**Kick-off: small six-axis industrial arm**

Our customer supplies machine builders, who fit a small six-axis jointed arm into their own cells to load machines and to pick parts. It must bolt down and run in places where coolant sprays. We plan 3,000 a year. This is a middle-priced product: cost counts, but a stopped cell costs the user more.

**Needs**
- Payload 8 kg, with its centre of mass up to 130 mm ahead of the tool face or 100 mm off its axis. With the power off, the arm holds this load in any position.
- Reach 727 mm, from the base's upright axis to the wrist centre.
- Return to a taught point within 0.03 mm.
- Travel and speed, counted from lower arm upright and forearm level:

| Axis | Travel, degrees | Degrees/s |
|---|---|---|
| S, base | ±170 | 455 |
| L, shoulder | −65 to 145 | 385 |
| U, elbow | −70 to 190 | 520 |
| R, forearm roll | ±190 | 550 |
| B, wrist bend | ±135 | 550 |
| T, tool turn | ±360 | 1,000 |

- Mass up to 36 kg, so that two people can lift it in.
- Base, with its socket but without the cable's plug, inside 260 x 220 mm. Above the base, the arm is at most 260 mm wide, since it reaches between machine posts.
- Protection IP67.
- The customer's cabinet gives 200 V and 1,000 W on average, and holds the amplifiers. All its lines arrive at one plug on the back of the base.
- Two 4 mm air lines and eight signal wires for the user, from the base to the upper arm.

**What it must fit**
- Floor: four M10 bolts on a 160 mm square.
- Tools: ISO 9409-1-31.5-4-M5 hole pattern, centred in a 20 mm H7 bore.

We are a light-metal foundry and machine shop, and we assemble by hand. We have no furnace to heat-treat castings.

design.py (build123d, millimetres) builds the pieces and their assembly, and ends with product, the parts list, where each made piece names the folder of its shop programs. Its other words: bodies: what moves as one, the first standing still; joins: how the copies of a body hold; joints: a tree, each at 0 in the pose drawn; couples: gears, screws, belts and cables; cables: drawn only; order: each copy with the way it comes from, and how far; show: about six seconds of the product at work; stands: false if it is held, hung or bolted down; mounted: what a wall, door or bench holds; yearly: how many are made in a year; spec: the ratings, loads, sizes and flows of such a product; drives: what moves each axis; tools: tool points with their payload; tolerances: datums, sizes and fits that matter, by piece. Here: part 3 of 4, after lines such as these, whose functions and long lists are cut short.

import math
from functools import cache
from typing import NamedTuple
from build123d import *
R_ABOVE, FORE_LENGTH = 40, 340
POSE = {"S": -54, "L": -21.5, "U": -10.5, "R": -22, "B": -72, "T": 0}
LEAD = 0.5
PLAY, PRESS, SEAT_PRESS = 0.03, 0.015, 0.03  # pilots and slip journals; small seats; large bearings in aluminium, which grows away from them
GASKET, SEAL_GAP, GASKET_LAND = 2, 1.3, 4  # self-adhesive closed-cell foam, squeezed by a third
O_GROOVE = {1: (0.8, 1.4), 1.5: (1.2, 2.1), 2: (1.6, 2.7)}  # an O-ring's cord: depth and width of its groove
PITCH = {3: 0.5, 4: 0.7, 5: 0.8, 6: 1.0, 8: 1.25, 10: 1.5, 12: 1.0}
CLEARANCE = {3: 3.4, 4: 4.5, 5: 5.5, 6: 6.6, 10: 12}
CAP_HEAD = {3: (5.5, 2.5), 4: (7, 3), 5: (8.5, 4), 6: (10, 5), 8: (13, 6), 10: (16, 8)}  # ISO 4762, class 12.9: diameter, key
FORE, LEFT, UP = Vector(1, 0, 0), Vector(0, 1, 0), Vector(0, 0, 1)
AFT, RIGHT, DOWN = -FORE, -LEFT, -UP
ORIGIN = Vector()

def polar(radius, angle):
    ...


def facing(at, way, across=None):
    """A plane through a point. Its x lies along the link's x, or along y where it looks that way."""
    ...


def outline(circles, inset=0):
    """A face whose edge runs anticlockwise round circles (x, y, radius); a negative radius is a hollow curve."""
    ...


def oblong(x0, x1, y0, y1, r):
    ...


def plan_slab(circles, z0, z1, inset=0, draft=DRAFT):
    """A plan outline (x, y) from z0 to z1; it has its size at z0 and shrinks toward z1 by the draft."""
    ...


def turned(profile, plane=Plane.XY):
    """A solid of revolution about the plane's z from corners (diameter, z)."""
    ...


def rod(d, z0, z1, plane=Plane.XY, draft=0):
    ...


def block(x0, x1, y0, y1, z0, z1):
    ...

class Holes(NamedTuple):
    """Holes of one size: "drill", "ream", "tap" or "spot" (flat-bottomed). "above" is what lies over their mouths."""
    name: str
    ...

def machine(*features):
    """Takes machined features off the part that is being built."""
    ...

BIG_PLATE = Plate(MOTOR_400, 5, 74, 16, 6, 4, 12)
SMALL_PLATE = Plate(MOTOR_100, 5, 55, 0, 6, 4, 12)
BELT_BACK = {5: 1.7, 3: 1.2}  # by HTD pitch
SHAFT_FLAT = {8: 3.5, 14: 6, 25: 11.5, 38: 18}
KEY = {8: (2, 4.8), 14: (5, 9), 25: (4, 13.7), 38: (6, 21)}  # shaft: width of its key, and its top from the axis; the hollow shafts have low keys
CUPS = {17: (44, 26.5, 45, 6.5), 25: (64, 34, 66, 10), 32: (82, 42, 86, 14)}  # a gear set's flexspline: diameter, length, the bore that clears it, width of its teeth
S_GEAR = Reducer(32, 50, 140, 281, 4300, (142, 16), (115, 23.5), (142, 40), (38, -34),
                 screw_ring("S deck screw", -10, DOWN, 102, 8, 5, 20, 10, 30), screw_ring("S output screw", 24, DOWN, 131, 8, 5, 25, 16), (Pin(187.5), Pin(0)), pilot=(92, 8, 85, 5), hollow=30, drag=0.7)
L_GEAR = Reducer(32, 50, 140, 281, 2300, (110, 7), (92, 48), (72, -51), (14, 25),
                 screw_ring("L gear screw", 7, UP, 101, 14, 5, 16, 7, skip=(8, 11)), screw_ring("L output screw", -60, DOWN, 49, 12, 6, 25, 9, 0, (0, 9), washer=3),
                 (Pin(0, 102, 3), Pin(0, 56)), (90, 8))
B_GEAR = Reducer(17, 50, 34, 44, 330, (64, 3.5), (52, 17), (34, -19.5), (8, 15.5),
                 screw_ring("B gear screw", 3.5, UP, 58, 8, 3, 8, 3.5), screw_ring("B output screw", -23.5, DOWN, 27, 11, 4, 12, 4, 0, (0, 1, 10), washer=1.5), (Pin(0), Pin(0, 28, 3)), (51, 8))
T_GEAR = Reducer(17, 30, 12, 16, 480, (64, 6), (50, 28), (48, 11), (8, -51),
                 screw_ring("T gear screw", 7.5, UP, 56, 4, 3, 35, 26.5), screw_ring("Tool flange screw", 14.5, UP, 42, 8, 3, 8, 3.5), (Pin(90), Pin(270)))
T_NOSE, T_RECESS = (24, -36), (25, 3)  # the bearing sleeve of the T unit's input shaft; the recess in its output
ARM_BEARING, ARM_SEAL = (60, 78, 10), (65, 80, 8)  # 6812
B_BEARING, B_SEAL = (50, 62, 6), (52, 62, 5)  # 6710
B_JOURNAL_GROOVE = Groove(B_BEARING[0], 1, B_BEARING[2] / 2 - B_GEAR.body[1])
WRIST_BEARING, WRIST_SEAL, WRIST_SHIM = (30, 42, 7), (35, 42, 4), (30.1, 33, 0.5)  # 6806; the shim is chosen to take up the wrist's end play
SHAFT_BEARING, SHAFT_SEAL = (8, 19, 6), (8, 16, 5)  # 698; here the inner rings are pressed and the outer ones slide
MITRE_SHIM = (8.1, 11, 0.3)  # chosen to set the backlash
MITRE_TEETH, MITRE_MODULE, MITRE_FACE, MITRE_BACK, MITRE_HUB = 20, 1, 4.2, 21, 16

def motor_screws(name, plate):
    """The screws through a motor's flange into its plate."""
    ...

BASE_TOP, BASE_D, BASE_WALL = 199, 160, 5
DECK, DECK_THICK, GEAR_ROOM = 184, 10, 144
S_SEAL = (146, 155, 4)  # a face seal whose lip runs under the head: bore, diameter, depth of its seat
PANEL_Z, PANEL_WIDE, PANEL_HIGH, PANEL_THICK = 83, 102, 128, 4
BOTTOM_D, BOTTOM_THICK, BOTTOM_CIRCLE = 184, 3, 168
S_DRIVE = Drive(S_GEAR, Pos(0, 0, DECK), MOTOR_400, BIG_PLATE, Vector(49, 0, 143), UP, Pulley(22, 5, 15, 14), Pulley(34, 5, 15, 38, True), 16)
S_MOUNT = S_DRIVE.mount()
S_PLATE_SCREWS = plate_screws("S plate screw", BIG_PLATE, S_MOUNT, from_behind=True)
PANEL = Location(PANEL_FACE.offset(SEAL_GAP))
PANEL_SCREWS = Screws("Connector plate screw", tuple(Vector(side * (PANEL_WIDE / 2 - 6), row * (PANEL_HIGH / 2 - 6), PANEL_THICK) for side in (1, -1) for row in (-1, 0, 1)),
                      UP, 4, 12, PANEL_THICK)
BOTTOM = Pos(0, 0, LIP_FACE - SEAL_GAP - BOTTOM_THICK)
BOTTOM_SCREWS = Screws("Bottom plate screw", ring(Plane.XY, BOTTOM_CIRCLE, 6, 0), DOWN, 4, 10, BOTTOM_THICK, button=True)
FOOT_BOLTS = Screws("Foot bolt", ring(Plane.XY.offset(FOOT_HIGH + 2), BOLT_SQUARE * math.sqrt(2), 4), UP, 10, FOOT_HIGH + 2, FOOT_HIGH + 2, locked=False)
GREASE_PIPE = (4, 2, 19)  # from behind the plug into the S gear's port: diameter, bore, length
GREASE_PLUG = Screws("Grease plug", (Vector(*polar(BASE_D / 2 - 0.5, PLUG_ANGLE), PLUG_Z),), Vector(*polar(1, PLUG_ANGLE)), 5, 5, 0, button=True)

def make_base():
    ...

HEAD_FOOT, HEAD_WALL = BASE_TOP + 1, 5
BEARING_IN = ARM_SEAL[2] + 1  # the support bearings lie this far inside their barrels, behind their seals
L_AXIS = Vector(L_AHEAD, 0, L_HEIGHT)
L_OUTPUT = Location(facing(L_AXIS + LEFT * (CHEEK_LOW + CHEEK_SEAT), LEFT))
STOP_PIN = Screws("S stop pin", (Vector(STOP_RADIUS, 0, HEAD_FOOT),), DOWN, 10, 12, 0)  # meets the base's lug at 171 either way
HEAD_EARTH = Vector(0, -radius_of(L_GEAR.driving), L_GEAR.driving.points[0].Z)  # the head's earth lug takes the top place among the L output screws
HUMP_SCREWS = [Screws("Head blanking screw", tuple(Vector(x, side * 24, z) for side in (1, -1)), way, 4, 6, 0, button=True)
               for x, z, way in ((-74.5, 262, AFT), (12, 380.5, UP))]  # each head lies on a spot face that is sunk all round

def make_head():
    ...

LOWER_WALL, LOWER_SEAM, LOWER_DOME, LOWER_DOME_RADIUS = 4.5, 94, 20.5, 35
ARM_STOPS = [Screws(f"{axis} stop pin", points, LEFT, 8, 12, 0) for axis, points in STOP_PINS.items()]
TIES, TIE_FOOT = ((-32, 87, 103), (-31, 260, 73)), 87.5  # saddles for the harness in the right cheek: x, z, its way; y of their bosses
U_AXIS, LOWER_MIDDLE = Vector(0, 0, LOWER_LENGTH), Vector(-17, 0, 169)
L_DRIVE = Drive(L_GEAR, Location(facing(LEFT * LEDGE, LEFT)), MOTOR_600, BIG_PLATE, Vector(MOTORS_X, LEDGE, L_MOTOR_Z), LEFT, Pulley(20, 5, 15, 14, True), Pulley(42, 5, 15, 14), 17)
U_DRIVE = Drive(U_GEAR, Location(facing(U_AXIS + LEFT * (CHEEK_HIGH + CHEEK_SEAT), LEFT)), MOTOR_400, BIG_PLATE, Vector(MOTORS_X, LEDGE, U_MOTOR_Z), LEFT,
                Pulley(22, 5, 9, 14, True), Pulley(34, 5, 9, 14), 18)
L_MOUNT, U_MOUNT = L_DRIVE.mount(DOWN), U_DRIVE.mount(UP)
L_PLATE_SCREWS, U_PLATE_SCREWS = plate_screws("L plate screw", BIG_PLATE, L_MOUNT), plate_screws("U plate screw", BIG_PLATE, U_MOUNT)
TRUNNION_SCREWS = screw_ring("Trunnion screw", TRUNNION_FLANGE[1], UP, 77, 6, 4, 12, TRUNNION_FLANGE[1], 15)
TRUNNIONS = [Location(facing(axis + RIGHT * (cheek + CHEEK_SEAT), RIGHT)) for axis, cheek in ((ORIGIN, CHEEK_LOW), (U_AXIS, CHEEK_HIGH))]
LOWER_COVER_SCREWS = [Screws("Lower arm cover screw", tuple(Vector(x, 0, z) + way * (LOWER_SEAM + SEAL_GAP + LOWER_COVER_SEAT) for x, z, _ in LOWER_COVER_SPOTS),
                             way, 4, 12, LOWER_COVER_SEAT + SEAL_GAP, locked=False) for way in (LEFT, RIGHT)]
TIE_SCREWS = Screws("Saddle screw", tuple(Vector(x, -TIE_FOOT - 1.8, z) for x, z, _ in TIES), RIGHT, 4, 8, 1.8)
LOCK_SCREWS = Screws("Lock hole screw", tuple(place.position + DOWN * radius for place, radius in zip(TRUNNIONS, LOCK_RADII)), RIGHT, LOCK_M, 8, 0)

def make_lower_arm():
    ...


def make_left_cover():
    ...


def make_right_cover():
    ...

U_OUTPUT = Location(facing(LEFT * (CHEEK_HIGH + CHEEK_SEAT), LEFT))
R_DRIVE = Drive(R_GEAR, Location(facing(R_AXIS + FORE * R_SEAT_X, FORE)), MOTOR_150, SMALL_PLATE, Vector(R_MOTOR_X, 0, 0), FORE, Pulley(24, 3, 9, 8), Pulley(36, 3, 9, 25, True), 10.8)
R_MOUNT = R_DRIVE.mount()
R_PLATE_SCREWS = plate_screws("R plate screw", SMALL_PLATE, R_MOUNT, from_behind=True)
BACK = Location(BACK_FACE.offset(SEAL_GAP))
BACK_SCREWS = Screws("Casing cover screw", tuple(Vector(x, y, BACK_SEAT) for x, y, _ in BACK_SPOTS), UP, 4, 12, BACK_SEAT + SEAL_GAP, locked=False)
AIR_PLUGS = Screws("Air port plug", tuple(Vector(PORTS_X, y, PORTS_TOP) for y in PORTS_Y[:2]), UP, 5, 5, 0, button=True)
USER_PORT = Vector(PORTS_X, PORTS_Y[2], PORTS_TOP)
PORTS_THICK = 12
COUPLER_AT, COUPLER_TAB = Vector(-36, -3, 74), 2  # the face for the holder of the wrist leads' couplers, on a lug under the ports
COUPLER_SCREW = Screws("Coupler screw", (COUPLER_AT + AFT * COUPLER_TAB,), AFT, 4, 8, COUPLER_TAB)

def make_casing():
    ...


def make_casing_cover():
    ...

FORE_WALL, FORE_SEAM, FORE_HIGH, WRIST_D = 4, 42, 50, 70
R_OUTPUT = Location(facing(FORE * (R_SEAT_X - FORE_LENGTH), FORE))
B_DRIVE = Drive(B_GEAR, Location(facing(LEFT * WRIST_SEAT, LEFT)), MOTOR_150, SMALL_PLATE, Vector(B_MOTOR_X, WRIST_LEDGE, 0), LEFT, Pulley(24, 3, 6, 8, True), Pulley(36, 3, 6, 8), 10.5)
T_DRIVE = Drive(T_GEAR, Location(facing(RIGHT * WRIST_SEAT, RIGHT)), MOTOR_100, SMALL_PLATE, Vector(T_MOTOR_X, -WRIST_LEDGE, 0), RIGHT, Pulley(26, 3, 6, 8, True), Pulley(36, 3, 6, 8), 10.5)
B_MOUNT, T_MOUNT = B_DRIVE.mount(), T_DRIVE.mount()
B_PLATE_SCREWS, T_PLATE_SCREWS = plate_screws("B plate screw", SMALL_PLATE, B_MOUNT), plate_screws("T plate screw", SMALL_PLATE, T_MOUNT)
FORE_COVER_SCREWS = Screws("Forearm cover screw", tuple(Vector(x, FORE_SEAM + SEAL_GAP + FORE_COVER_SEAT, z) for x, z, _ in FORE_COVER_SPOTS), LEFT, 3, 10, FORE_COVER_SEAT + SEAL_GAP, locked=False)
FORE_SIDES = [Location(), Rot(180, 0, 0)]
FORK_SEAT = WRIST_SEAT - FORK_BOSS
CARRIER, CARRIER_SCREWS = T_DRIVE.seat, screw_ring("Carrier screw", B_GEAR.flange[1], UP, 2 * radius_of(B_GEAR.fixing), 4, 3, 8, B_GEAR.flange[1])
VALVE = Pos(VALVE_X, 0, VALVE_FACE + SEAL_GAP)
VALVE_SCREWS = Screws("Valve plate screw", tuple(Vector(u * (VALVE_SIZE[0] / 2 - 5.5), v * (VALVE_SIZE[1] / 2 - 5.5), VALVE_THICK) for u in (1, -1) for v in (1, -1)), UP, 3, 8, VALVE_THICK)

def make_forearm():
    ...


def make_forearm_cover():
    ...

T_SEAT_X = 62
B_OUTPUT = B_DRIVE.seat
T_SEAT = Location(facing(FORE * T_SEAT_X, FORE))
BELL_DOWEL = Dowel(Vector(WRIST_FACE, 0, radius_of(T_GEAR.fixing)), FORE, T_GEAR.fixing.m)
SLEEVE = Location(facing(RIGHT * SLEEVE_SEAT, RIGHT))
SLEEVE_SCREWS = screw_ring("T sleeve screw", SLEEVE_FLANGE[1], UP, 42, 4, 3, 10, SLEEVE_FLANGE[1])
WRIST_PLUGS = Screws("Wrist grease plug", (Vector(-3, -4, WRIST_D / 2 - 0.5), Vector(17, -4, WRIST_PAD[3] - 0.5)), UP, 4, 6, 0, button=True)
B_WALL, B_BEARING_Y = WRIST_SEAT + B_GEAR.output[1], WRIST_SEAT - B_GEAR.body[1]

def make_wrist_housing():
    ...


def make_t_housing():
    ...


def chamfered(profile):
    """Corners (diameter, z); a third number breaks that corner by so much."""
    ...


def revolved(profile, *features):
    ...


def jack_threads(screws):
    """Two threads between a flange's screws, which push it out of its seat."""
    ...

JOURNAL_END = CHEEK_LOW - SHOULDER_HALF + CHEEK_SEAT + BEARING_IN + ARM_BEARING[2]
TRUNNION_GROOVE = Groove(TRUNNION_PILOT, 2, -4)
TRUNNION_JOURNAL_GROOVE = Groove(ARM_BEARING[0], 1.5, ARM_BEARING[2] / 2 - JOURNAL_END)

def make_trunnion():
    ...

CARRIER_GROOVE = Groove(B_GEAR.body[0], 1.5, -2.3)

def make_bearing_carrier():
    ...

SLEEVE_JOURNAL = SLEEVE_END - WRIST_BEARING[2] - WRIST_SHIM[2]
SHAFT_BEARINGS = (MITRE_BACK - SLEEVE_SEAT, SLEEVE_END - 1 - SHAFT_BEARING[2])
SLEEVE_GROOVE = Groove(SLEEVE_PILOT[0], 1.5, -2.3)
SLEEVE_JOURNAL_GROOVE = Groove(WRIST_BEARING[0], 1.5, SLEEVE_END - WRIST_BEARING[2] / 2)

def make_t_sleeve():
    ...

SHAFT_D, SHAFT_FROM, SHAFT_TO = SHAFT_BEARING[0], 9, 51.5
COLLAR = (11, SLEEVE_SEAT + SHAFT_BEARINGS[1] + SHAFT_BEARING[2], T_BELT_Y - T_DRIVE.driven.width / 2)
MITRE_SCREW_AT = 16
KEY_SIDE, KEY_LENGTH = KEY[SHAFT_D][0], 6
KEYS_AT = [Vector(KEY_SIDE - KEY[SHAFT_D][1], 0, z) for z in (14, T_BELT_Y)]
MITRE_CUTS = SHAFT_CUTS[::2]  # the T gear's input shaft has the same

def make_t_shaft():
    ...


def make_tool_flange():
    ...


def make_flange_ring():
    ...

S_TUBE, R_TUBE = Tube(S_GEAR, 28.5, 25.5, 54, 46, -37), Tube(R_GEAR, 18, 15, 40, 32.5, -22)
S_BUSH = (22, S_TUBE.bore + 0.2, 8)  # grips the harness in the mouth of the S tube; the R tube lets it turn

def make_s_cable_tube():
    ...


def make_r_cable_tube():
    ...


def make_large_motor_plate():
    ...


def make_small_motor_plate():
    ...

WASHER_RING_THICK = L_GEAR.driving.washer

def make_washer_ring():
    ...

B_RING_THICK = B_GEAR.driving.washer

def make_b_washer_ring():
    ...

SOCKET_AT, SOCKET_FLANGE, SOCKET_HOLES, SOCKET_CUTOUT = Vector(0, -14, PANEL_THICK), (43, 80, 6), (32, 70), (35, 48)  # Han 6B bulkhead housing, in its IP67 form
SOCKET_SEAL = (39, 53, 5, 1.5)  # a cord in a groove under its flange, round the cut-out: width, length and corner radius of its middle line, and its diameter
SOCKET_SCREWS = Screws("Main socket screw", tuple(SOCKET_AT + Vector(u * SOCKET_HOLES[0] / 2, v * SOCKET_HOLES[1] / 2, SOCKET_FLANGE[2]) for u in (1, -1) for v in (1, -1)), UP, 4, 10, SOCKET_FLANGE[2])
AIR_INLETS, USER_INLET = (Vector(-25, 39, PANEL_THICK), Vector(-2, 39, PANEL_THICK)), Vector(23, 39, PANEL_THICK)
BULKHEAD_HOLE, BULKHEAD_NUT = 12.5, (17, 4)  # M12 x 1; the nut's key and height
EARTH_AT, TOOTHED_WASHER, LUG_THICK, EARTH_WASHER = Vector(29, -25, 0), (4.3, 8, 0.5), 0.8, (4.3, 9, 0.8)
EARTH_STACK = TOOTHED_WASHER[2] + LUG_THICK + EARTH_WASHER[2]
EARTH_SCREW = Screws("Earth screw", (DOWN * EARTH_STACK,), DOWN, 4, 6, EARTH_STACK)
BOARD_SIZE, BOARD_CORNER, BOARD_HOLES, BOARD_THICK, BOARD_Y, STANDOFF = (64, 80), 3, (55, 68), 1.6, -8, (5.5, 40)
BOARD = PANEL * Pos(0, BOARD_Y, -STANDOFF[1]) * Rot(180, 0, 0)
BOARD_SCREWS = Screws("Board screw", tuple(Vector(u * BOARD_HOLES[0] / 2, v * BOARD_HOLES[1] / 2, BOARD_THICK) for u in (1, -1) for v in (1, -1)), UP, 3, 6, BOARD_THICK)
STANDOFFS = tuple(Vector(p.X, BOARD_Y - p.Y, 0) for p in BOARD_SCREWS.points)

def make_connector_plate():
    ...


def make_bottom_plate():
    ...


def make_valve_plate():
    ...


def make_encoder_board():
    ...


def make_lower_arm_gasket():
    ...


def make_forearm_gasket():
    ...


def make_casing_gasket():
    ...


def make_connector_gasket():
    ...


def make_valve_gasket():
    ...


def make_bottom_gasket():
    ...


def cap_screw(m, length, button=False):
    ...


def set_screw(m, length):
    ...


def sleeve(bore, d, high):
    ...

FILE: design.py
@cache
def bearing_rings(bore, d, width):
    race = round(bore + 0.32 * (d - bore), 1)
    return (turned(chamfered([(bore, 0, 0.3), (race, 0), (race, width), (bore, width, 0.3)])),
            turned(chamfered([(race + 0.1, 0), (d, 0, 0.3), (d, width, 0.3), (race + 0.1, width)])))


def lip_seal(bore, d, width):
    """A rotary shaft seal with its open side at z = 0; case and lip are drawn into what they press."""
    return turned([(d + 0.2, 0), (d + 0.2, width), (bore + 1, width), (bore - 0.4, 0.3 * width), (bore + 2, 0.2 * width), (bore + 3, width - 1.5), (d - 2.5, width - 1.5), (d - 2.5, 0)])


def face_seal():
    bore, d, deep = S_SEAL
    lip = deep + HEAD_FOOT - BASE_TOP + 0.4
    return turned([(bore, 0), (d + 0.2, 0), (d + 0.2, deep - 1.5), (bore + 3.5, deep - 1.5), (d, lip - 1), (d - 1, lip), (bore, deep - 1)])


def o_ring(groove):
    return Solid.make_torus((groove.pilot - groove.cord) / 2, groove.cord / 2)


def dowel_pin(d):
    return turned(chamfered([(0, 0), (d, 0, 0.1 * d), (d, 2 * d, 0.1 * d), (0, 2 * d)]))


def shaft_key():
    return plan_slab([(0, side * (KEY_LENGTH - KEY_SIDE) / 2, KEY_SIDE / 2) for side in (1, -1)], 0, KEY_SIDE, draft=0)


def shaft_end(d, z0, z1):
    """Cuts the set screw's flat on the shaft that is being built, and gives it its key."""
    wide, top = KEY[d]
    add(block(SHAFT_FLAT[d], d, -d, d, z0, z1), mode=Mode.SUBTRACT)
    add(block(-top, 1 - d / 2, -wide / 2, wide / 2, z0 + 0.6, z1 - 1))

def keyway(d, z0, z1):
    wide, top = KEY[d]
    return block(-top - 0.2, 0, -wide / 2, wide / 2, z0, z1)


PLUG_SIZE, PLUG_NOSE, PLUG_APART = (11, 9, 8), (9, 6.5, 5), 12


def plug_seats(motor):
    """Where the power plug and the encoder plug sit on a motor's tail."""
    return [Vector(side * PLUG_APART / 2, motor.square / 2 - 5, PLUG_SIZE[2] - motor.length) for side in (1, -1)]


def plug_nose(key, tight=0):
    wide, high, deep = PLUG_NOSE
    return block(-wide / 2 - tight, wide / 2 + tight, -high / 2 - tight, high / 2 + tight, 0, deep) - block(key * (wide / 2 - 2), key * wide, 1, high, 0, deep)


@cache
def motor_plug(key):
    wide, high, long = PLUG_SIZE
    return block(-wide / 2, wide / 2, -high / 2, high / 2, -long, 0) + plug_nose(key, PRESS)


@cache
def motor_parts(motor):
    """Stator, brake, encoder and rotor of a servo motor; its flange's face is z = 0."""
    half, small = motor.square / 2, motor.square < 50
    brake_end = (15 if small else 20) - motor.length
    stator_end = brake_end + (17 if small else 30)
    relief = CAP_HEAD[motor.screw][0] / 2 + 0.5
    notch = motor.circle / 2 / math.sqrt(2) - relief
    drum, long = motor.magnets
    middle, disc, code = (stator_end - motor.flange) / 2, 0.68 * motor.square, 0.35 * motor.square
    with BuildSketch() as section:
        Rectangle(motor.square, motor.square)
        with PolarLocations(0, 4):
            add(outline(oblong(notch, motor.square, notch, motor.square, relief)), mode=Mode.SUBTRACT)
    with BuildPart() as rotor:
        add(turned([(0, brake_end - 5), (code, brake_end - 5), (code, brake_end - 3.5), (motor.shaft, brake_end - 3.5), (motor.shaft, brake_end + 6), (disc, brake_end + 6), (disc, brake_end + 10),
                    (motor.shaft, brake_end + 10), (motor.shaft, middle - long / 2), (drum, middle - long / 2), (drum, middle + long / 2), (motor.shaft, middle + long / 2),
                    (motor.shaft, motor.reach - LEAD), (motor.shaft - 2 * LEAD, motor.reach), (0, motor.reach)]))
        shaft_end(motor.shaft, motor.reach - (9 if small else 12), motor.reach)
    with BuildPart() as stator:
        extrude(section.sketch, stator_end)
        with BuildSketch():
            Rectangle(motor.square, motor.square)
            Circle(0.635 * motor.square + 1.5 * small, mode=Mode.INTERSECT)
        extrude(amount=-motor.flange)
        add(rod(motor.pilot, 0, 2.5))
        add([rod(motor.shaft + 0.1, stator_end, 3), rod(drum + 0.8, middle - long / 2 - 0.2, middle + long / 2 + 0.2)], mode=Mode.SUBTRACT)
        machine(motor_screws("", SMALL_PLATE if small else BIG_PLATE).clear(above=0)._replace(through=False))
    with BuildPart() as brake:
        extrude(Pos(0, 0, stator_end) * section.sketch, brake_end - stator_end)
        add([rod(motor.shaft + 0.6, brake_end, stator_end), rod(disc + 1, brake_end + 5.7, brake_end + 10.3)], mode=Mode.SUBTRACT)
    with BuildPart() as encoder:
        extrude(Pos(0, 0, brake_end) * section.sketch, -motor.length - brake_end)
        add([rod(code + 2, brake_end - 6, brake_end), block(-half, half, half - 10.5, half, -motor.length, PLUG_SIZE[2] - motor.length),
             *[Pos(seat) * plug_nose(key) for seat, key in zip(plug_seats(motor), (1, -1))]], mode=Mode.SUBTRACT)
    return {"stator": stator.part, "brake": brake.part, "encoder": encoder.part, "rotor": rotor.part}


def gear_threads(gear):
    """The tapped holes of a reducer's housing and of its output."""
    if gear.hollow:
        return [gear.fixing.tapped()], [(S_TUBE if gear is S_GEAR else R_TUBE).screws.tapped()]
    return [jack_threads(gear.fixing)] if gear is B_GEAR else [], [gear.driving.tapped(gear.output[1] - gear.flange[1] - 0.5 if gear is T_GEAR else None)]


def gear_profiles(gear):
    """Housing with circular spline, output with flexspline and cross roller ring, and wave generator."""
    (flange, thick), (body, long), (out, face), (shaft, end) = gear.flange, gear.body, gear.output, gear.shaft
    if gear.hollow:
        pilot, under, boss, over = gear.pilot
        race, cam, top = body - 14, 0.68 * body, face - 4
        housing = [(shaft + 0.1, -under), (pilot - PLAY, -under, LEAD), (pilot - PLAY, 0), (body, 0), (body, long), (race, long), (race, long + 3), (race + 5, long + 3), (race + 5, top - 3), (race, top - 3), (race, top - 0.5),
                   (cam + 0.1, top - 0.5), (cam + 0.1, 2.9), (shaft + 0.1, 2.9)]
        output = [(race + 0.1, long + 0.5), (flange, long + 0.5), (flange, face), (boss - PLAY, face), (boss - PLAY, face + over, LEAD), (shaft + 0.1, face + over), (shaft + 0.1, top), (race + 0.1, top),
                  (race + 0.1, top - 2.95), (race + 5.1, top - 2.95), (race + 5.1, long + 2.95), (race + 0.1, long + 2.95)]
        wave = [(gear.hollow, end), (shaft, end, LEAD), (shaft, 3), (cam, 3), (cam, top - 0.6), (shaft, top - 0.6), (shaft, face + over - 2), (gear.hollow, face + over - 2)]
    elif face < 0:
        (cup, length, room, teeth), (lid, top) = CUPS[gear.size], gear.lid
        if gear is B_GEAR:
            rim, bottom, step = face + length, -long, B_BEARING[2] - long
            nose = [(room, -long), (B_BEARING[0] - PLAY, -long, LEAD), (B_BEARING[0] - PLAY, step), (body - PLAY, step, 0.3)]
            race, roller = [], []
        else:
            rim = top - 3
            bottom, low, high = rim - length, 2 - long, rim - length - 2
            nose = [(out + 0.1, -long), (body - PLAY, -long, LEAD)]
            race = [(room, bottom - 0.5), (out + 0.1, bottom - 0.5), (out + 0.1, high + 0.05), (out + 6, high + 0.05), (out + 6, low - 0.05), (out + 0.1, low - 0.05)]
            roller = [(out - PLAY, low), (out + 5.9, low), (out + 5.9, high), (out - PLAY, high)]
        hub = max(face + gear.driving.engaged + 3.2 * PITCH[gear.driving.m], bottom) + 1.5
        housing = [*nose, (body - PLAY, 0), (flange, 0), (flange, thick), (lid, thick), (lid, top, 0.3), (shaft + 0.1, top), (shaft + 0.1, rim + 0.1),
                   (cup + 0.1, rim + 0.1), (cup + 0.1, rim - teeth), (room, rim - teeth), *race]
        output = [(0, face), (out - PLAY, face, LEAD), *roller, (out - PLAY, bottom), (cup, bottom), (cup, rim), (cup - 2, rim), (cup - 2, hub), (0, hub)]
        wave = [(0, hub + 0.1), (shaft, hub + 0.1), (shaft, rim - teeth), (cup - 2.1, rim - teeth), (cup - 2.1, rim), (shaft, rim), (shaft, end, LEAD), (0, end)]
    else:
        (cup, length, room, teeth), (nose, tip), (recess, deep) = CUPS[gear.size], T_NOSE, T_RECESS
        race, shoulder, plate = out - 16, MITRE_BACK + MITRE_SHIM[2] - T_SEAT_X, thick + 0.5
        housing = [(shaft + 0.1, tip), (nose, tip, LEAD), (nose, -long), (body - PLAY, -long, LEAD), (body - PLAY, 0), (flange, 0), (flange, thick), (race + 0.1, thick), (race + 0.1, thick - 0.95), (race + 6, thick - 0.95),
                   (race + 6, 0.95), (race + 0.1, 0.95), (race + 0.1, 0.3), (room, 0.3), (room, teeth - length), (cup + 0.1, teeth - length), (cup + 0.1, -length - 0.1), (shaft + 0.1, -length - 0.1)]
        output = [(0, -3), (cup - 2, -3), (cup - 2, -length), (cup, -length), (cup, 0), (race, 0), (race, 1), (race + 5.9, 1), (race + 5.9, thick - 1), (race, thick - 1), (race, plate), (out, plate), (out, face, 0.3),
                  (recess, face, 0.3), (recess, face - deep), (0, face - deep)]
        wave = [(0, end), (shaft, end, LEAD), (shaft, shoulder), (MITRE_SHIM[1], shoulder), (MITRE_SHIM[1], tip - 0.1), (shaft, tip - 0.1), (shaft, -length), (cup - 2.1, -length), (cup - 2.1, teeth - length),
                (shaft, teeth - length), (shaft, -3.1), (0, -3.1)]
    return chamfered(housing), chamfered(output), chamfered(wave)


def grease_port():
    """The S gear's port for the grease pipe, and the passage on to its wave generator."""
    (d, bore, long), mouth = GREASE_PIPE, PIPE_AT.position - UP * DECK
    return [Holes("", (mouth,), GREASE_PLUG.way, "spot", size, deep, False) for size, deep in ((d, long), (bore, 2 * long))]


PIPE_AT = Location(facing(GREASE_PLUG.points[0] - GREASE_PLUG.way * (GREASE_PLUG.length + 1), -GREASE_PLUG.way))


@cache
def gear_parts(axis):
    gear = DRIVES[axis].gear
    housing, output, wave = gear_profiles(gear)
    in_housing, in_output = gear_threads(gear)
    bolts = gear.driving if gear.hollow else gear.fixing
    through = Holes("", tuple(Vector(p.X, p.Y, gear.output[1] if gear.hollow else gear.flange[1]) for p in bolts.points), UP, "spot", CLEARANCE[bolts.m], gear.flange[1], False)
    fixed, turning = gear.dowels
    pins = [hole._replace(kind="spot") for hole in (fixed.seat(), turning.seat() if gear.hollow else turning.shallow_socket() if gear is T_GEAR else turning.socket())]
    end = gear.shaft[1]
    with BuildPart() as generator:
        add(turned(wave))
        if gear is T_GEAR:
            machine(*[cut._replace(at=cut.at + DOWN * T_SEAT_X) for cut in MITRE_CUTS])
        else:
            shaft_end(gear.shaft[0], *sorted((end, end - math.copysign(12 if gear.shaft[0] > 8 else 7, end))))
    return {"housing": revolved(housing, pins[0], *in_housing, *[through] * (not gear.hollow), *grease_port() * (gear is S_GEAR), *[B_JOURNAL_GROOVE] * (gear is B_GEAR)),
            "output": revolved(output, pins[1], *in_output, *[through] * bool(gear.hollow)), "wave generator": generator.part}


def screw_seat(bore, m, length, z):
    """Where a radial set screw stands when its tip is on the shaft's flat."""
    return Location(facing((SHAFT_FLAT[bore] + length, 0, z), FORE))


@cache
def pulley(size):
    depth, groove = {5: (2.1, 1.55), 3: (1.2, 0.9)}[size.pitch]
    half, room = size.width / 2, size.belt / 2 + 0.4
    with BuildPart() as wheel:
        with BuildSketch():
            Circle(size.tip / 2)
            with PolarLocations(size.tip / 2 - depth + groove, size.teeth):
                Circle(groove, mode=Mode.SUBTRACT)
        extrude(amount=half, both=True)
        if size.flanged:
            add([rod(size.tip + 4, side * room, side * half) for side in (1, -1)])
        add([rod(size.bore, -half, half), keyway(size.bore, -half, half), rod(size.set_screw[0], 0, size.tip, facing(ORIGIN, FORE))], mode=Mode.SUBTRACT)
    return wheel.part


def belt(drive):
    """The belt's back as it lies on the tips of both pulleys."""
    wide, back = drive.driver.belt, BELT_BACK[drive.driver.pitch]
    circles = [(0, 0, drive.driver.tip / 2), (drive.span.length, 0, drive.driven.tip / 2)]
    with BuildPart() as band:
        with BuildSketch():
            add(outline(circles, -back))
            add(outline(circles), mode=Mode.SUBTRACT)
        extrude(amount=wide / 2, both=True)
    return band.part


def belt_teeth(drive):
    pitch, span, teeth = drive.driver.pitch, drive.span.length, (drive.driver.teeth, drive.driven.teeth)
    return round((2 * span + pitch * sum(teeth) / 2 + (pitch * (teeth[1] - teeth[0]) / math.pi) ** 2 / 4 / span) / pitch)


def mitre_gear():
    """A straight mitre gear; the apex of its pitch cone is the origin."""
    cone = MITRE_TEETH * MITRE_MODULE / math.sqrt(2)
    toe, base = 1 - MITRE_FACE / cone, cone * math.cos(math.radians(20))
    involute = lambda r: math.tan(math.acos(min(base / r, 1))) - math.acos(min(base / r, 1))
    at = lambda up, aside=0: Vector((cone + up) / math.sqrt(2), aside, (cone - up) / math.sqrt(2))
    flank = []
    for up in (-1.7, -0.8, -0.3, 0.3, 1):
        r = cone + up * MITRE_MODULE
        half = (math.pi * MITRE_MODULE / 4 - 0.05) / cone + involute(cone) - involute(r)
        flank.append((r * math.cos(half) - cone, r * math.sin(half)))
    heel = [at(up, aside) for up, aside in flank] + [at(up, -aside) for up, aside in flank[::-1]]
    root, back = at(-1.25 * MITRE_MODULE), at(-2.6 * MITRE_MODULE)
    with BuildPart() as gear:
        add(turned([(SHAFT_D, root.Z * toe + 0.9), (2 * root.X * toe - 1.8, root.Z * toe + 0.9), (2 * root.X * toe, root.Z * toe), (2 * root.X, root.Z), (MITRE_HUB, back.Z + 0.1), (MITRE_HUB, MITRE_BACK - 1),
                    (COLLAR[0], MITRE_BACK - 1), (COLLAR[0], MITRE_BACK), (SHAFT_D, MITRE_BACK)]))
        with PolarLocations(0, MITRE_TEETH):
            add(Solid.make_loft([Wire.make_polygon([p * 0.995 for p in heel]), Wire.make_polygon([p * (toe + 0.005) for p in heel])], ruled=True))
        add([rod(3, 0, MITRE_HUB, facing((0, 0, MITRE_SCREW_AT), FORE)), keyway(SHAFT_D, 0, MITRE_BACK)], mode=Mode.SUBTRACT)
    return gear.part


def socket_seal_line():
    wide, long, corner, _ = SOCKET_SEAL
    return oblong(-wide / 2, wide / 2, -long / 2, long / 2, corner)


def socket_seal():
    """It lies on its groove's floor, and is drawn into the plate by its squeeze."""
    cord = SOCKET_SEAL[3]
    line = (Pos(0, 0, O_GROOVE[cord][0] - cord / 2) * outline(socket_seal_line())).outer_wire()
    return Solid.sweep(Face(Wire.make_circle(cord / 2, Plane(line @ 0, z_dir=line % 0))), line)


def main_socket():
    """Han 6B bulkhead housing with its insert and locking lever."""
    wide, long, thick = SOCKET_FLANGE
    deep, groove = O_GROOVE[SOCKET_SEAL[3]]
    with BuildPart() as socket:
        with BuildSketch():
            RectangleRounded(wide, long, 4)
            with GridLocations(*SOCKET_HOLES, 2, 2):
                Circle(CLEARANCE[4] / 2, mode=Mode.SUBTRACT)
        extrude(amount=thick)
        with BuildSketch():
            add(outline(socket_seal_line(), -groove / 2))
            add(outline(socket_seal_line(), groove / 2), mode=Mode.SUBTRACT)
        extrude(amount=deep, mode=Mode.SUBTRACT)
        add(plan_slab(oblong(-wide / 2, wide / 2, -30, 30, 5), thick, 28))
        add(plan_slab(oblong(-17.5, 17.5, -26, 26, 3), 16, 29, draft=0), mode=Mode.SUBTRACT)
        add(plan_slab(oblong(1 - SOCKET_CUTOUT[0] / 2, SOCKET_CUTOUT[0] / 2 - 1, 1 - SOCKET_CUTOUT[1] / 2, SOCKET_CUTOUT[1] / 2 - 1, 3), -10, 22, draft=0))
        with BuildSketch(Plane.XY.offset(22)):
            with GridLocations(5, 3.9, 5, 11):
                Circle(1.2)
        extrude(amount=-8, mode=Mode.SUBTRACT)
        with BuildSketch(Plane.XY.offset(13)):
            with Locations((12, 0)):
                RectangleRounded(42, 63, 3)
            with Locations((8, 0)):
                Rectangle(42, 59, mode=Mode.SUBTRACT)
            with GridLocations(*SOCKET_HOLES, 2, 2):
                Circle(4.5, mode=Mode.SUBTRACT)
        extrude(amount=9)
    return socket.part


def fitting(key, high, thread, deep, bore, mouth):
    """A hexagon with a male thread under it and a passage through it."""
    with BuildPart() as body:
        with BuildSketch():
            RegularPolygon(key / 2, 6, major_radius=False)
        extrude(amount=high)
        add(rod(thread, -deep, 0))
        add([rod(bore, -deep, high), rod(mouth, 0.35 * high, high)], mode=Mode.SUBTRACT)
    return body.part


def user_socket():
    with BuildPart() as socket:
        add(turned([(0, -PORTS_THICK - 2), (12, -PORTS_THICK - 2), (12, 0), (17, 0), (17, 2), (16, 2.5), (10, 2.5), (10, -3), (0, -3)]))
        with BuildSketch(Plane.XY.offset(-3)):
            with PolarLocations(3, 8):
                Circle(0.5)
        extrude(amount=4)
    return socket.part


def earth_lug():
    with BuildPart() as lug:
        with BuildSketch():
            Circle(4)
            Rectangle(4, 14, align=(Align.CENTER, Align.MIN))
            Circle(2.15, mode=Mode.SUBTRACT)
        extrude(amount=-LUG_THICK)
        add(block(-2, 2, 8, 14, -4, 0))
    return lug.part


def bulkhead_nut():
    with BuildPart() as nut:
        with BuildSketch():
            RegularPolygon(BULKHEAD_NUT[0] / 2, 6, major_radius=False)
            Circle(6, mode=Mode.SUBTRACT)
        extrude(amount=-BULKHEAD_NUT[1])
    return nut.part


def standoff():
    key, long = STANDOFF
    with BuildPart() as post:
        with BuildSketch():
            RegularPolygon(key / 2, 6, major_radius=False)
        extrude(amount=long)
        add(rod(3, -PANEL_THICK, 0))
        add(rod(3, long - 7, long), mode=Mode.SUBTRACT)
    return post.part


COUPLER_SIZE, COUPLER_PITCH, COUPLER_DROP = (8, 26), 10, 20  # a mated pair of plugs: diameter, length; their square lies so far under the screw
COUPLERS = {f"{axis} {lead}": Vector(u * COUPLER_PITCH / 2, COUPLER_DROP + v * COUPLER_PITCH / 2) for axis, v in (("B", 1), ("T", -1)) for lead, u in (("power", -1), ("encoder", 1))}


def couplers():
    """A holder with the four plugs at which the forearm's harness parts from the main one; they are slim enough to pass the R tube."""
    d, long = COUPLER_SIZE
    with BuildPart() as holder:
        with BuildSketch():
            RectangleRounded(9, 10, 2)
            Rectangle(9, COUPLER_DROP, align=(Align.CENTER, Align.MIN))
            with Locations((0, COUPLER_DROP)):
                RectangleRounded(2 * COUPLER_PITCH + 2, 2 * COUPLER_PITCH + 2, 4)
            Circle(CLEARANCE[4] / 2, mode=Mode.SUBTRACT)
        extrude(amount=COUPLER_TAB)
        with Locations(*COUPLERS.values()):
            add(turned(chamfered([(0, 0), (d, 0), (d, long, 1), (0, long)])))
    return holder.part


TIE_AHEAD, TIE_LOOP = 6.5, oblong(-13.5, 13.5, 6, 21, 6)


def saddle():
    """A screw-on saddle with its tie drawn round the harness, which runs along x."""
    with BuildPart() as mount:
        with BuildSketch(Plane.YZ.offset(TIE_AHEAD)):
            add(outline(TIE_LOOP, -1))
            add(outline(TIE_LOOP), mode=Mode.SUBTRACT)
        extrude(amount=2, both=True)
        add(block(-6, TIE_AHEAD + 3, -5.5, 5.5, 0, 5.9))
        add([rod(CLEARANCE[4], 0, 6), rod(7.5, TIE_SCREWS.grip, 6)], mode=Mode.SUBTRACT)
    return mount.part


BASE = Rot(0, 0, -90)
HEAD = BASE * Rot(0, 0, POSE["S"])
LOWER = HEAD * Pos(L_AXIS) * Rot(0, POSE["L"], 0)
CASING = LOWER * Pos(U_AXIS) * Rot(0, -POSE["U"], 0)
FOREARM = CASING * Pos(FORE_LENGTH, 0, R_ABOVE) * Rot(POSE["R"], 0, 0)
WRIST = FOREARM * Rot(0, -POSE["B"], 0)
FLANGE = WRIST * Rot(POSE["T"], 0, 0)
LINKS = {"base": BASE, "head": HEAD, "lower arm": LOWER, "casing": CASING, "forearm": FOREARM, "wrist": WRIST, "flange": FLANGE}

DRIVES = {"S": S_DRIVE, "L": L_DRIVE, "U": U_DRIVE, "R": R_DRIVE, "B": B_DRIVE, "T": T_DRIVE}
MOTOR_ON = {"S": "base", "L": "lower arm", "U": "lower arm", "R": "casing", "B": "forearm", "T": "forearm"}
GEAR_ON = {**MOTOR_ON, "T": "wrist"}
OUTPUT_ON = {"S": "head", "L": "head", "U": "casing", "R": "forearm", "B": "wrist", "T": "flange"}
MOUNTS = dict(zip(DRIVES, (S_MOUNT, L_MOUNT, U_MOUNT, R_MOUNT, B_MOUNT, T_MOUNT)))
MOTOR_AT = {a: LINKS[MOTOR_ON[a]] * MOUNTS[a] for a in DRIVES}
GEAR_AT = {a: LINKS[GEAR_ON[a]] * (T_SEAT if a == "T" else drive.seat) for a, drive in DRIVES.items()}
OUTPUT_AT = {a: LINKS[OUTPUT_ON[a]] * seat for a, seat in zip(DRIVES, (S_DRIVE.seat, L_OUTPUT, U_OUTPUT, R_OUTPUT, B_OUTPUT, T_SEAT))}
T_SHAFT_AT = WRIST * Location(facing(ORIGIN, RIGHT))
MITRES_AT = [T_SHAFT_AT, WRIST * Location(facing(ORIGIN, FORE, RIGHT)) * Rot(0, 0, 180 / MITRE_TEETH)]
WAVE_AT = {**GEAR_AT, "T": MITRES_AT[1] * Pos(0, 0, T_SEAT_X)}
DRIVER_AT = {a: MOTOR_AT[a] * Pos(0, 0, drive.belt_at) for a, drive in DRIVES.items()}
DRIVEN_AT = {a: (WRIST * drive.seat if a == "T" else GEAR_AT[a]) * Pos(0, 0, (drive.flange - drive.seat.position).dot(drive.way) + drive.belt_at) for a, drive in DRIVES.items()}
BELT_AT = {a: LINKS[MOTOR_ON[a]] * drive.mount() * Pos(0, 0, drive.belt_at) for a, drive in DRIVES.items()}
LARGE, SMALL = "SLU", "RBT"
ARM_BEARINGS_AT = [LOWER * place * Pos(0, 0, -JOURNAL_END) for place in TRUNNIONS]
ARM_SEALS_AT = [place * Pos(0, 0, ARM_BEARING[2] + BEARING_IN - ARM_SEAL[2]) for place in ARM_BEARINGS_AT]
B_BEARING_AT = WRIST * Location(facing(LEFT * B_BEARING_Y, LEFT))
WRIST_BEARING_AT = WRIST * SLEEVE * Pos(0, 0, SLEEVE_JOURNAL + WRIST_SHIM[2])
WRIST_SEAL_AT = FOREARM * CARRIER * Pos(0, 0, WRIST_SEAL[2] - FORK_SEAT) * Rot(180, 0, 0)
SHAFT_BEARINGS_AT = [WRIST * SLEEVE * Pos(0, 0, z) for z in SHAFT_BEARINGS]
SHAFT_SEAL_AT = SHAFT_BEARINGS_AT[1] * Pos(0, 0, -SHAFT_SEAL[2] - 1)
COUPLERS_AT = Location(facing(COUPLER_AT, AFT))
EARTHS_AT = [BASE * PANEL * Pos(EARTH_AT), OUTPUT_AT["L"] * Pos(HEAD_EARTH)]
SQUEEZE = GASKET - SEAL_GAP  # each gasket lies on the face that it is stuck to, and is drawn so far into the other
SIDE_UP = Location(Plane.XZ)

# Each pattern of screws, with its link and the frame that it is given in.
SCREWS = [
    *[(GEAR_ON[a], GEAR_AT[a], drive.gear.fixing) for a, drive in DRIVES.items()],
    *[(OUTPUT_ON[a], OUTPUT_AT[a], drive.gear.driving) for a, drive in DRIVES.items()],
    *[(MOTOR_ON[a], MOTOR_AT[a], motor_screws(f"{a} motor screw", drive.plate)) for a, drive in DRIVES.items()],
    *[(MOTOR_ON[a], LINKS[MOTOR_ON[a]], screws) for a, screws in zip(DRIVES, (S_PLATE_SCREWS, L_PLATE_SCREWS, U_PLATE_SCREWS, R_PLATE_SCREWS, B_PLATE_SCREWS, T_PLATE_SCREWS))],
    *[("base", BASE, screws) for screws in (FOOT_BOLTS, GREASE_PLUG)],
    *[("base", BASE * PANEL, screws) for screws in (PANEL_SCREWS, SOCKET_SCREWS)],
    *[(link, place, EARTH_SCREW) for link, place in zip(("base", "head"), EARTHS_AT)],
    ("base", BASE * BOTTOM, BOTTOM_SCREWS), ("base", BASE * BOARD, BOARD_SCREWS),
    *[("head", HEAD, screws) for screws in (STOP_PIN, *HUMP_SCREWS)],
    ("head", OUTPUT_AT["S"], S_TUBE.screws), ("forearm", OUTPUT_AT["R"], R_TUBE.screws),
    *[("lower arm", LOWER * place, TRUNNION_SCREWS) for place in TRUNNIONS],
    *[("lower arm", LOWER, screws) for screws in (*LOWER_COVER_SCREWS, *ARM_STOPS, TIE_SCREWS, LOCK_SCREWS)],
    ("casing", CASING * BACK, BACK_SCREWS), ("casing", CASING, AIR_PLUGS), ("casing", CASING, COUPLER_SCREW),
    *[("forearm", FOREARM * side, FORE_COVER_SCREWS) for side in FORE_SIDES],
    ("forearm", FOREARM * VALVE, VALVE_SCREWS), ("forearm", FOREARM * CARRIER, CARRIER_SCREWS),
    ("wrist", WRIST, WRIST_PLUGS), ("wrist", WRIST * SLEEVE, SLEEVE_SCREWS),
]

# Each dowel, with its link, the frame that it is given in and the copy that it is pressed into.
OUTPUT_DOWEL_IN = {"S": "S gear output-1", "L": "Head-1", "U": "Casing-1", "R": "R gear output-1", "B": "Wrist housing-1", "T": "Tool flange-1"}
DOWELS = [
    *[(GEAR_ON[a], GEAR_AT[a], drive.gear.dowels[0], f"{a} gear housing-1") for a, drive in DRIVES.items()],
    *[(OUTPUT_ON[a], OUTPUT_AT[a], drive.gear.dowels[1], OUTPUT_DOWEL_IN[a]) for a, drive in DRIVES.items()],
    ("wrist", WRIST, BELL_DOWEL, "Wrist housing-1"),
]
SADDLES_AT = [LOWER * Location(facing((x, -TIE_FOOT, z), RIGHT, Vector(polar(1, turn)[0], 0, polar(1, turn)[1]))) for x, z, turn in TIES]


def dowels(d):
    return [frame * Location(facing(pin.at - pin.way * d, pin.way)) * dowel_pin(d) for _, frame, pin, _ in DOWELS if pin.d == d]


def screws(name):
    return [frame * Location(facing(p + s.way * s.washer, s.way)) * cap_screw(s.m, s.length, s.button) for _, frame, s in SCREWS if s.name == name for p in s.points]


def set_screws(axes):
    """The set screws of those axes' pulleys: the motor's, then the driven one's."""
    return [place * screw_seat(size.bore, *size.set_screw, 0) * set_screw(*size.set_screw)
            for a in axes for place, size in ((DRIVER_AT[a], DRIVES[a].driver), (DRIVEN_AT[a], DRIVES[a].driven))]


def motor(axis, part):
    return MOTOR_AT[axis] * motor_parts(DRIVES[axis].motor)[part]


def copies(piece, places):
    return [place * piece for place in places]


if __name__ == "__main__":
    assembly = Compound(children=[
        BASE * make_base(),  # Base-1
        HEAD * make_head(),  # Head-1
        LOWER * make_lower_arm(),  # Lower arm-1
        CASING * make_casing(),  # Casing-1
        FOREARM * make_forearm(),  # Forearm-1

        WRIST * make_wrist_housing(),  # Wrist housing-1
        WRIST * make_t_housing(),  # T housing-1
        OUTPUT_AT["T"] * make_tool_flange(),  # Tool flange-1
        GEAR_AT["T"] * make_flange_ring(),  # Flange ring-1
        LOWER * make_left_cover(),  # Left cover-1
        LOWER * make_right_cover(),  # Right cover-1
        CASING * BACK * make_casing_cover(),  # Casing cover-1
        *copies(make_forearm_cover(), [FOREARM * side for side in FORE_SIDES]),  # Forearm cover
        FOREARM * VALVE * make_valve_plate(),  # Valve plate-1
        BASE * PANEL * make_connector_plate(),  # Connector plate-1
        BASE * BOTTOM * make_bottom_plate(),  # Bottom plate-1
        *copies(make_lower_arm_gasket(), [LOWER * Pos(0, y, 0) * SIDE_UP for y in (LOWER_SEAM + SEAL_GAP, SQUEEZE - LOWER_SEAM)]),  # Lower arm gasket
        *copies(make_forearm_gasket(), [FOREARM * side * Pos(0, FORE_SEAM + SEAL_GAP, 0) * SIDE_UP for side in FORE_SIDES]),  # Forearm gasket
        CASING * BACK * Pos(0, 0, -GASKET) * make_casing_gasket(),  # Casing gasket-1
        FOREARM * VALVE * Pos(0, 0, -SEAL_GAP) * make_valve_gasket(),  # Valve gasket-1
        BASE * PANEL * Pos(0, 0, -SEAL_GAP) * make_connector_gasket(),  # Connector gasket-1
        BASE * BOTTOM * Pos(0, 0, BOTTOM_THICK - SQUEEZE) * make_bottom_gasket(),  # Bottom gasket-1
        *copies(make_trunnion(), [LOWER * place for place in TRUNNIONS]),  # Trunnion
        OUTPUT_AT["L"] * Pos(0, 0, L_GEAR.driving.points[0].Z - WASHER_RING_THICK) * make_washer_ring(),  # Washer ring-1
        OUTPUT_AT["B"] * Pos(0, 0, B_GEAR.driving.points[0].Z - B_RING_THICK) * make_b_washer_ring(),  # B washer ring-1
        FOREARM * CARRIER * make_bearing_carrier(),  # Bearing carrier-1
        WRIST * SLEEVE * make_t_sleeve(),  # T sleeve-1
        T_SHAFT_AT * make_t_shaft(),  # T shaft-1
        OUTPUT_AT["S"] * make_s_cable_tube(),  # S cable tube-1
        OUTPUT_AT["R"] * make_r_cable_tube(),  # R cable tube-1
        *copies(make_large_motor_plate(), [MOTOR_AT[a] for a in LARGE]),  # Large motor plate
        *copies(make_small_motor_plate(), [MOTOR_AT[a] for a in SMALL]),  # Small motor plate
        BASE * BOARD * make_encoder_board(),  # Encoder board-1
        motor("S", "stator"),  # S motor stator-1
        motor("S", "brake"),  # S motor brake-1
        motor("S", "encoder"),  # S motor encoder-1
        motor("S", "rotor"),  # S motor rotor-1
        GEAR_AT["S"] * gear_parts("S")["housing"],  # S gear housing-1
        OUTPUT_AT["S"] * gear_parts("S")["output"],  # S gear output-1
        WAVE_AT["S"] * gear_parts("S")["wave generator"],  # S gear wave generator-1
        DRIVER_AT["S"] * pulley(S_DRIVE.driver),  # S motor pulley-1
        DRIVEN_AT["S"] * pulley(S_DRIVE.driven),  # S gear pulley-1
        BELT_AT["S"] * belt(S_DRIVE),  # S belt-1
        motor("L", "stator"),  # L motor stator-1
        motor("L", "brake"),  # L motor brake-1
        motor("L", "encoder"),  # L motor encoder-1
        motor("L", "rotor"),  # L motor rotor-1
        GEAR_AT["L"] * gear_parts("L")["housing"],  # L gear housing-1
        OUTPUT_AT["L"] * gear_parts("L")["output"],  # L gear output-1
        WAVE_AT["L"] * gear_parts("L")["wave generator"],  # L gear wave generator-1
        DRIVER_AT["L"] * pulley(L_DRIVE.driver),  # L motor pulley-1
        DRIVEN_AT["L"] * pulley(L_DRIVE.driven),  # L gear pulley-1
        BELT_AT["L"] * belt(L_DRIVE),  # L belt-1
        motor("U", "stator"),  # U motor stator-1
        motor("U", "brake"),  # U motor brake-1
        motor("U", "encoder"),  # U motor encoder-1
        motor("U", "rotor"),  # U motor rotor-1
        GEAR_AT["U"] * gear_parts("U")["housing"],  # U gear housing-1
        OUTPUT_AT["U"] * gear_parts("U")["output"],  # U gear output-1
        WAVE_AT["U"] * gear_parts("U")["wave generator"],  # U gear wave generator-1
        DRIVER_AT["U"] * pulley(U_DRIVE.driver),  # U motor pulley-1
        DRIVEN_AT["U"] * pulley(U_DRIVE.driven),  # U gear pulley-1
        BELT_AT["U"] * belt(U_DRIVE),  # U belt-1
        motor("R", "stator"),  # R motor stator-1
        motor("R", "brake"),  # R motor brake-1
        motor("R", "encoder"),  # R motor encoder-1
        motor("R", "rotor"),  # R motor rotor-1
        GEAR_AT["R"] * gear_parts("R")["housing"],  # R gear housing-1
        OUTPUT_AT["R"] * gear_parts("R")["output"],  # R gear output-1
        WAVE_AT["R"] * gear_parts("R")["wave generator"],  # R gear wave generator-1
        DRIVER_AT["R"] * pulley(R_DRIVE.driver),  # R motor pulley-1
        DRIVEN_AT["R"] * pulley(R_DRIVE.driven),  # R gear pulley-1
        BELT_AT["R"] * belt(R_DRIVE),  # R belt-1
        motor("B", "stator"),  # B motor stator-1
        motor("B", "brake"),  # B motor brake-1
        motor("B", "encoder"),  # B motor encoder-1
        motor("B", "rotor"),  # B motor rotor-1
        GEAR_AT["B"] * gear_parts("B")["housing"],  # B gear housing-1
        OUTPUT_AT["B"] * gear_parts("B")["output"],  # B gear output-1
        WAVE_AT["B"] * gear_parts("B")["wave generator"],  # B gear wave generator-1
        DRIVER_AT["B"] * pulley(B_DRIVE.driver),  # B motor pulley-1
        DRIVEN_AT["B"] * pulley(B_DRIVE.driven),  # B gear pulley-1
        BELT_AT["B"] * belt(B_DRIVE),  # B belt-1
        motor("T", "stator"),  # T motor stator-1
        motor("T", "brake"),  # T motor brake-1
        motor("T", "encoder"),  # T motor encoder-1
        motor("T", "rotor"),  # T motor rotor-1
        GEAR_AT["T"] * gear_parts("T")["housing"],  # T gear housing-1
        OUTPUT_AT["T"] * gear_parts("T")["output"],  # T gear output-1
        WAVE_AT["T"] * gear_parts("T")["wave generator"],  # T gear wave generator-1
        DRIVER_AT["T"] * pulley(T_DRIVE.driver),  # T motor pulley-1
        DRIVEN_AT["T"] * pulley(T_DRIVE.driven),  # T gear pulley-1
        BELT_AT["T"] * belt(T_DRIVE),  # T belt-1
        *copies(motor_plug(1), [MOTOR_AT[a] * Pos(plug_seats(d.motor)[0]) for a, d in DRIVES.items()]),  # Power plug
        *copies(motor_plug(-1), [MOTOR_AT[a] * Pos(plug_seats(d.motor)[1]) for a, d in DRIVES.items()]),  # Encoder plug
        *set_screws(LARGE),  # Large set screw, thread lock
        *set_screws(SMALL),  # Small set screw, thread lock
        *copies(mitre_gear(), MITRES_AT),  # Mitre gear
        *copies(set_screw(3, 4), [place * screw_seat(SHAFT_D, 3, 4, MITRE_SCREW_AT) for place in MITRES_AT]),  # Mitre set screw, thread lock
        MITRES_AT[1] * Pos(0, 0, MITRE_BACK) * sleeve(*MITRE_SHIM),  # Mitre shim-1
        *copies(shaft_key(), [shaft * Location(facing(at, AFT)) for shaft, at in zip((T_SHAFT_AT, T_SHAFT_AT, MITRES_AT[1]), (*KEYS_AT, KEYS_AT[0]))]),  # Key
        *dowels(3),  # Dowel D3
        *dowels(4),  # Dowel D4
        *dowels(5),  # Dowel D5
        *dowels(6),  # Dowel D6
        *copies(bearing_rings(*ARM_BEARING)[0], ARM_BEARINGS_AT),  # Support bearing inner ring
        *copies(bearing_rings(*ARM_BEARING)[1], ARM_BEARINGS_AT),  # Support bearing outer ring
        B_BEARING_AT * bearing_rings(*B_BEARING)[0],  # B bearing inner ring-1
        B_BEARING_AT * bearing_rings(*B_BEARING)[1],  # B bearing outer ring-1
        WRIST * SLEEVE * Pos(0, 0, SLEEVE_JOURNAL) * sleeve(*WRIST_SHIM),  # Wrist shim-1
        WRIST_BEARING_AT * bearing_rings(*WRIST_BEARING)[0],  # Wrist bearing inner ring-1
        WRIST_BEARING_AT * bearing_rings(*WRIST_BEARING)[1],  # Wrist bearing outer ring-1
        *copies(bearing_rings(*SHAFT_BEARING)[0], SHAFT_BEARINGS_AT),  # Shaft bearing inner ring
        *copies(bearing_rings(*SHAFT_BEARING)[1], SHAFT_BEARINGS_AT),  # Shaft bearing outer ring
        BASE * Pos(0, 0, BASE_TOP - S_SEAL[2]) * face_seal(),  # S seal-1
        *copies(lip_seal(*ARM_SEAL), ARM_SEALS_AT),  # Trunnion seal
        B_BEARING_AT * Pos(0, 0, B_BEARING[2]) * lip_seal(*B_SEAL),  # B seal-1
        WRIST_SEAL_AT * lip_seal(*WRIST_SEAL),  # Wrist seal-1
        SHAFT_SEAL_AT * lip_seal(*SHAFT_SEAL),  # T shaft seal-1
        *copies(o_ring(TRUNNION_GROOVE), [LOWER * place * Pos(0, 0, TRUNNION_GROOVE.z) for place in TRUNNIONS]),  # Trunnion O-ring
        FOREARM * CARRIER * Pos(0, 0, CARRIER_GROOVE.z) * o_ring(CARRIER_GROOVE),  # Carrier O-ring-1
        WRIST * SLEEVE * Pos(0, 0, SLEEVE_GROOVE.z) * o_ring(SLEEVE_GROOVE),  # Sleeve O-ring-1
        *copies(o_ring(TRUNNION_JOURNAL_GROOVE), [LOWER * place * Pos(0, 0, TRUNNION_JOURNAL_GROOVE.z) for place in TRUNNIONS]),  # Trunnion journal O-ring
        GEAR_AT["B"] * Pos(0, 0, B_JOURNAL_GROOVE.z) * o_ring(B_JOURNAL_GROOVE),  # B journal O-ring-1
        WRIST * SLEEVE * Pos(0, 0, SLEEVE_JOURNAL_GROOVE.z) * o_ring(SLEEVE_JOURNAL_GROOVE),  # Sleeve journal O-ring-1
        BASE * PIPE_AT * sleeve(GREASE_PIPE[1], GREASE_PIPE[0], GREASE_PIPE[2]),  # Grease pipe-1
        BASE * PANEL * Pos(SOCKET_AT) * main_socket(),  # Main socket-1
        BASE * PANEL * Pos(SOCKET_AT) * socket_seal(),  # Main socket seal-1
        *copies(fitting(17, 16, 12, 10, 4, 11), [BASE * PANEL * Pos(p) for p in AIR_INLETS]),  # Air inlet
        *copies(fitting(8, 11, 5, 4, 2.5, 4), [CASING * Location(facing(p - UP * PORTS_THICK, DOWN)) for p in AIR_PLUGS.points]),  # Air outlet
        *copies(user_socket(), [BASE * PANEL * Pos(USER_INLET), CASING * Pos(USER_PORT)]),  # User socket
        *copies(bulkhead_nut(), [BASE * PANEL * Pos(p.X, p.Y) for p in (*AIR_INLETS, USER_INLET)]),  # Bulkhead nut
        *copies(sleeve(*TOOTHED_WASHER), [place * Pos(0, 0, -TOOTHED_WASHER[2]) for place in EARTHS_AT]),  # Toothed washer
        *copies(earth_lug(), [place * Pos(0, 0, -TOOTHED_WASHER[2]) for place in EARTHS_AT]),  # Earth lug
        *copies(sleeve(*EARTH_WASHER), [place * Pos(0, 0, -EARTH_STACK) for place in EARTHS_AT]),  # Earth washer
        *copies(standoff(), [BASE * PANEL * Location(facing(p, DOWN)) for p in STANDOFFS]),  # Standoff, thread lock
        *copies(saddle(), SADDLES_AT),  # Harness saddle
        OUTPUT_AT["S"] * Pos(0, 0, S_TUBE.seat + 1 - S_BUSH[2]) * sleeve(*S_BUSH),  # S harness bush-1
        CASING * COUPLERS_AT * couplers(),  # Couplers-1
        *copies(sleeve(10.5, 20, 2), [BASE * Pos(p - UP * 2) for p in FOOT_BOLTS.points]),  # Foot washer
        *screws("S deck screw"),  # S deck screw, thread lock
        *screws("L gear screw"),  # L gear screw, thread lock
        *screws("U gear screw"),  # U gear screw, thread lock
        *screws("R gear screw"),  # R gear screw, thread lock
        *screws("B gear screw"),  # B gear screw, thread lock
        *screws("T gear screw"),  # T gear screw, thread lock
        *screws("S output screw"),  # S output screw, thread lock
        *screws("L output screw"),  # L output screw, thread lock
        *screws("U output screw"),  # U output screw, thread lock
        *screws("R output screw"),  # R output screw, thread lock
        *screws("B output screw"),  # B output screw, thread lock
        *screws("Tool flange screw"),  # Tool flange screw, thread lock
        *screws("S motor screw"),  # S motor screw, thread lock
        *screws("L motor screw"),  # L motor screw, thread lock
        *screws("U motor screw"),  # U motor screw, thread lock
        *screws("R motor screw"),  # R motor screw, thread lock
        *screws("B motor screw"),  # B motor screw, thread lock
        *screws("T motor screw"),  # T motor screw, thread lock
        *screws("S plate screw"),  # S plate screw, thread lock
        *screws("L plate screw"),  # L plate screw, thread lock
        *screws("U plate screw"),  # U plate screw, thread lock
        *screws("R plate screw"),  # R plate screw, thread lock
        *screws("B plate screw"),  # B plate screw, thread lock
        *screws("T plate screw"),  # T plate screw, thread lock
        *screws("Foot bolt"),  # Foot bolt
        *screws("Grease plug"),  # Grease plug, thread lock
        *screws("Connector plate screw"),  # Connector plate screw, thread lock
        *screws("Main socket screw"),  # Main socket screw, thread lock
        *screws("Earth screw"),  # Earth screw, thread lock
        *screws("Bottom plate screw"),  # Bottom plate screw, thread lock
        *screws("Board screw"),  # Board screw, thread lock
        *screws("S stop pin"),  # S stop pin, thread lock
        *screws("Head blanking screw"),  # Head blanking screw, thread lock
        *screws("Cable tube screw"),  # Cable tube screw, thread lock
        *screws("Trunnion screw"),  # Trunnion screw, thread lock
        *screws("Lower arm cover screw"),  # Lower arm cover screw
        *screws("L stop pin"),  # L stop pin, thread lock
        *screws("U stop pin"),  # U stop pin, thread lock
        *screws("Saddle screw"),  # Saddle screw, thread lock
        *screws("Lock hole screw"),  # Lock hole screw, thread lock
        *screws("Casing cover screw"),  # Casing cover screw
        *screws("Air port plug"),  # Air port plug, thread lock
        *screws("Forearm cover screw"),  # Forearm cover screw
        *screws("Valve plate screw"),  # Valve plate screw, thread lock
        *screws("Carrier screw"),  # Carrier screw, thread lock
        *screws("Coupler screw"),  # Coupler screw, thread lock
        *screws("Wrist grease plug"),  # Wrist grease plug, thread lock
        *screws("T sleeve screw"),  # T sleeve screw, thread lock
    ])


# ---------------------------------------------------------------- the product's description
def spot(frame, point):
    return [round(v, 4) for v in Plane(frame).from_local_coords(Vector(point))]


def way_in(frame, way):
    plane = Plane(frame)
    return [round(v, 6) for v in plane.from_local_coords(Vector(way).normalized()) - plane.origin]


def numbered(name, *numbers):
    return [f"{name}-{n}" for n in numbers or (1,)]


def screw_patterns():
    """Each pattern of SCREWS with the names of its copies."""
    counts, patterns = {}, []
    for link, frame, pattern in SCREWS:
        first = counts.get(pattern.name, 0)
        counts[pattern.name] = first + len(pattern.points)
        patterns.append((link, frame, pattern, numbered(pattern.piece, *range(first + 1, counts[pattern.name] + 1))))
    return patterns


def plate_of(axis):
    return f"Large motor plate-{LARGE.index(axis) + 1}" if axis in LARGE else f"Small motor plate-{SMALL.index(axis) + 1}"


def set_screw_of(axis, driven):
    name, axes = ("Large", LARGE) if axis in LARGE else ("Small", SMALL)
    return f"{name} set screw, thread lock-{2 * axes.index(axis) + 1 + driven}"


def dowel_copies():
    """Each row of DOWELS with the name of its copy."""
    return [(*row, f"Dowel D{row[2].d}-{sum(other[2].d == row[2].d for other in DOWELS[:k + 1])}") for k, row in enumerate(DOWELS)]


def plugs_of(axis):
    return [f"{kind} plug-{list(DRIVES).index(axis) + 1}" for kind in ("Power", "Encoder")]


def rings_of(bearing, number=1):
    return [f"{bearing} bearing {ring_} ring-{number}" for ring_ in ("inner", "outer")]


def male(d, deep):
    return [{"male": True, "d": d, "pitch": PITCH[d], "from": [0, 0, 0], "to": [0, 0, -deep]}]


def female(d, start, end):
    return [{"male": False, "d": d, "pitch": PITCH[d], "from": [0, 0, start], "to": [0, 0, end]}]


def radial_thread(m, bore, outside, z):
    return [{"male": False, "d": m, "pitch": PITCH[m], "from": [outside / 2, 0, z], "to": [bore / 2, 0, z]}]


def made(name, material, finish):
    return {name: {"folder": name.lower().replace(" ", "_"), "material": material, "finish": finish}}


BLUE = "#0a78d8 paint"
PAINTED_SCREWS = ("Lower arm cover screw", "Forearm cover screw", "Casing cover screw", "Valve plate screw", "Head blanking screw", "Grease plug", "Wrist grease plug", "S stop pin", "L stop pin", "U stop pin", "Air port plug")
# The castings get no heat treatment; the dowels and the screws of the joints are sized for the metal as cast.
MADE = [
    *[(name, "aluminium A356", BLUE) for name in ("Base", "Head", "Lower arm", "Casing", "Forearm", "Wrist housing", "T housing")],
    *[(name, "aluminium A380", BLUE) for name in ("Left cover", "Right cover", "Casing cover", "Forearm cover")],
    *[(f"{name} gasket", "foam", "black rubber") for name in ("Lower arm", "Forearm", "Casing", "Valve", "Connector", "Bottom")],
    *[(name, "mild steel S235", "zinc steel") for name in ("Connector plate", "Bottom plate", "Large motor plate", "Small motor plate")],
    *[(name, "aluminium 6061-T6", "aluminium") for name in ("S cable tube", "R cable tube", "Bearing carrier")],
    *[(name, "aluminium 6061-T6", "dark grey anodised") for name in ("Trunnion", "T sleeve")],
    *[(name, "structural steel S355", "zinc steel") for name in ("Washer ring", "B washer ring")],
    ("Valve plate", "mild steel S235", BLUE), ("Flange ring", "aluminium 6061-T6", BLUE),
    ("Tool flange", "steel C45", "brass"),  # zinc plated and passivated yellow
    ("T shaft", "steel C45", "steel"), ("Encoder board", "FR4", "green plastic"),
]
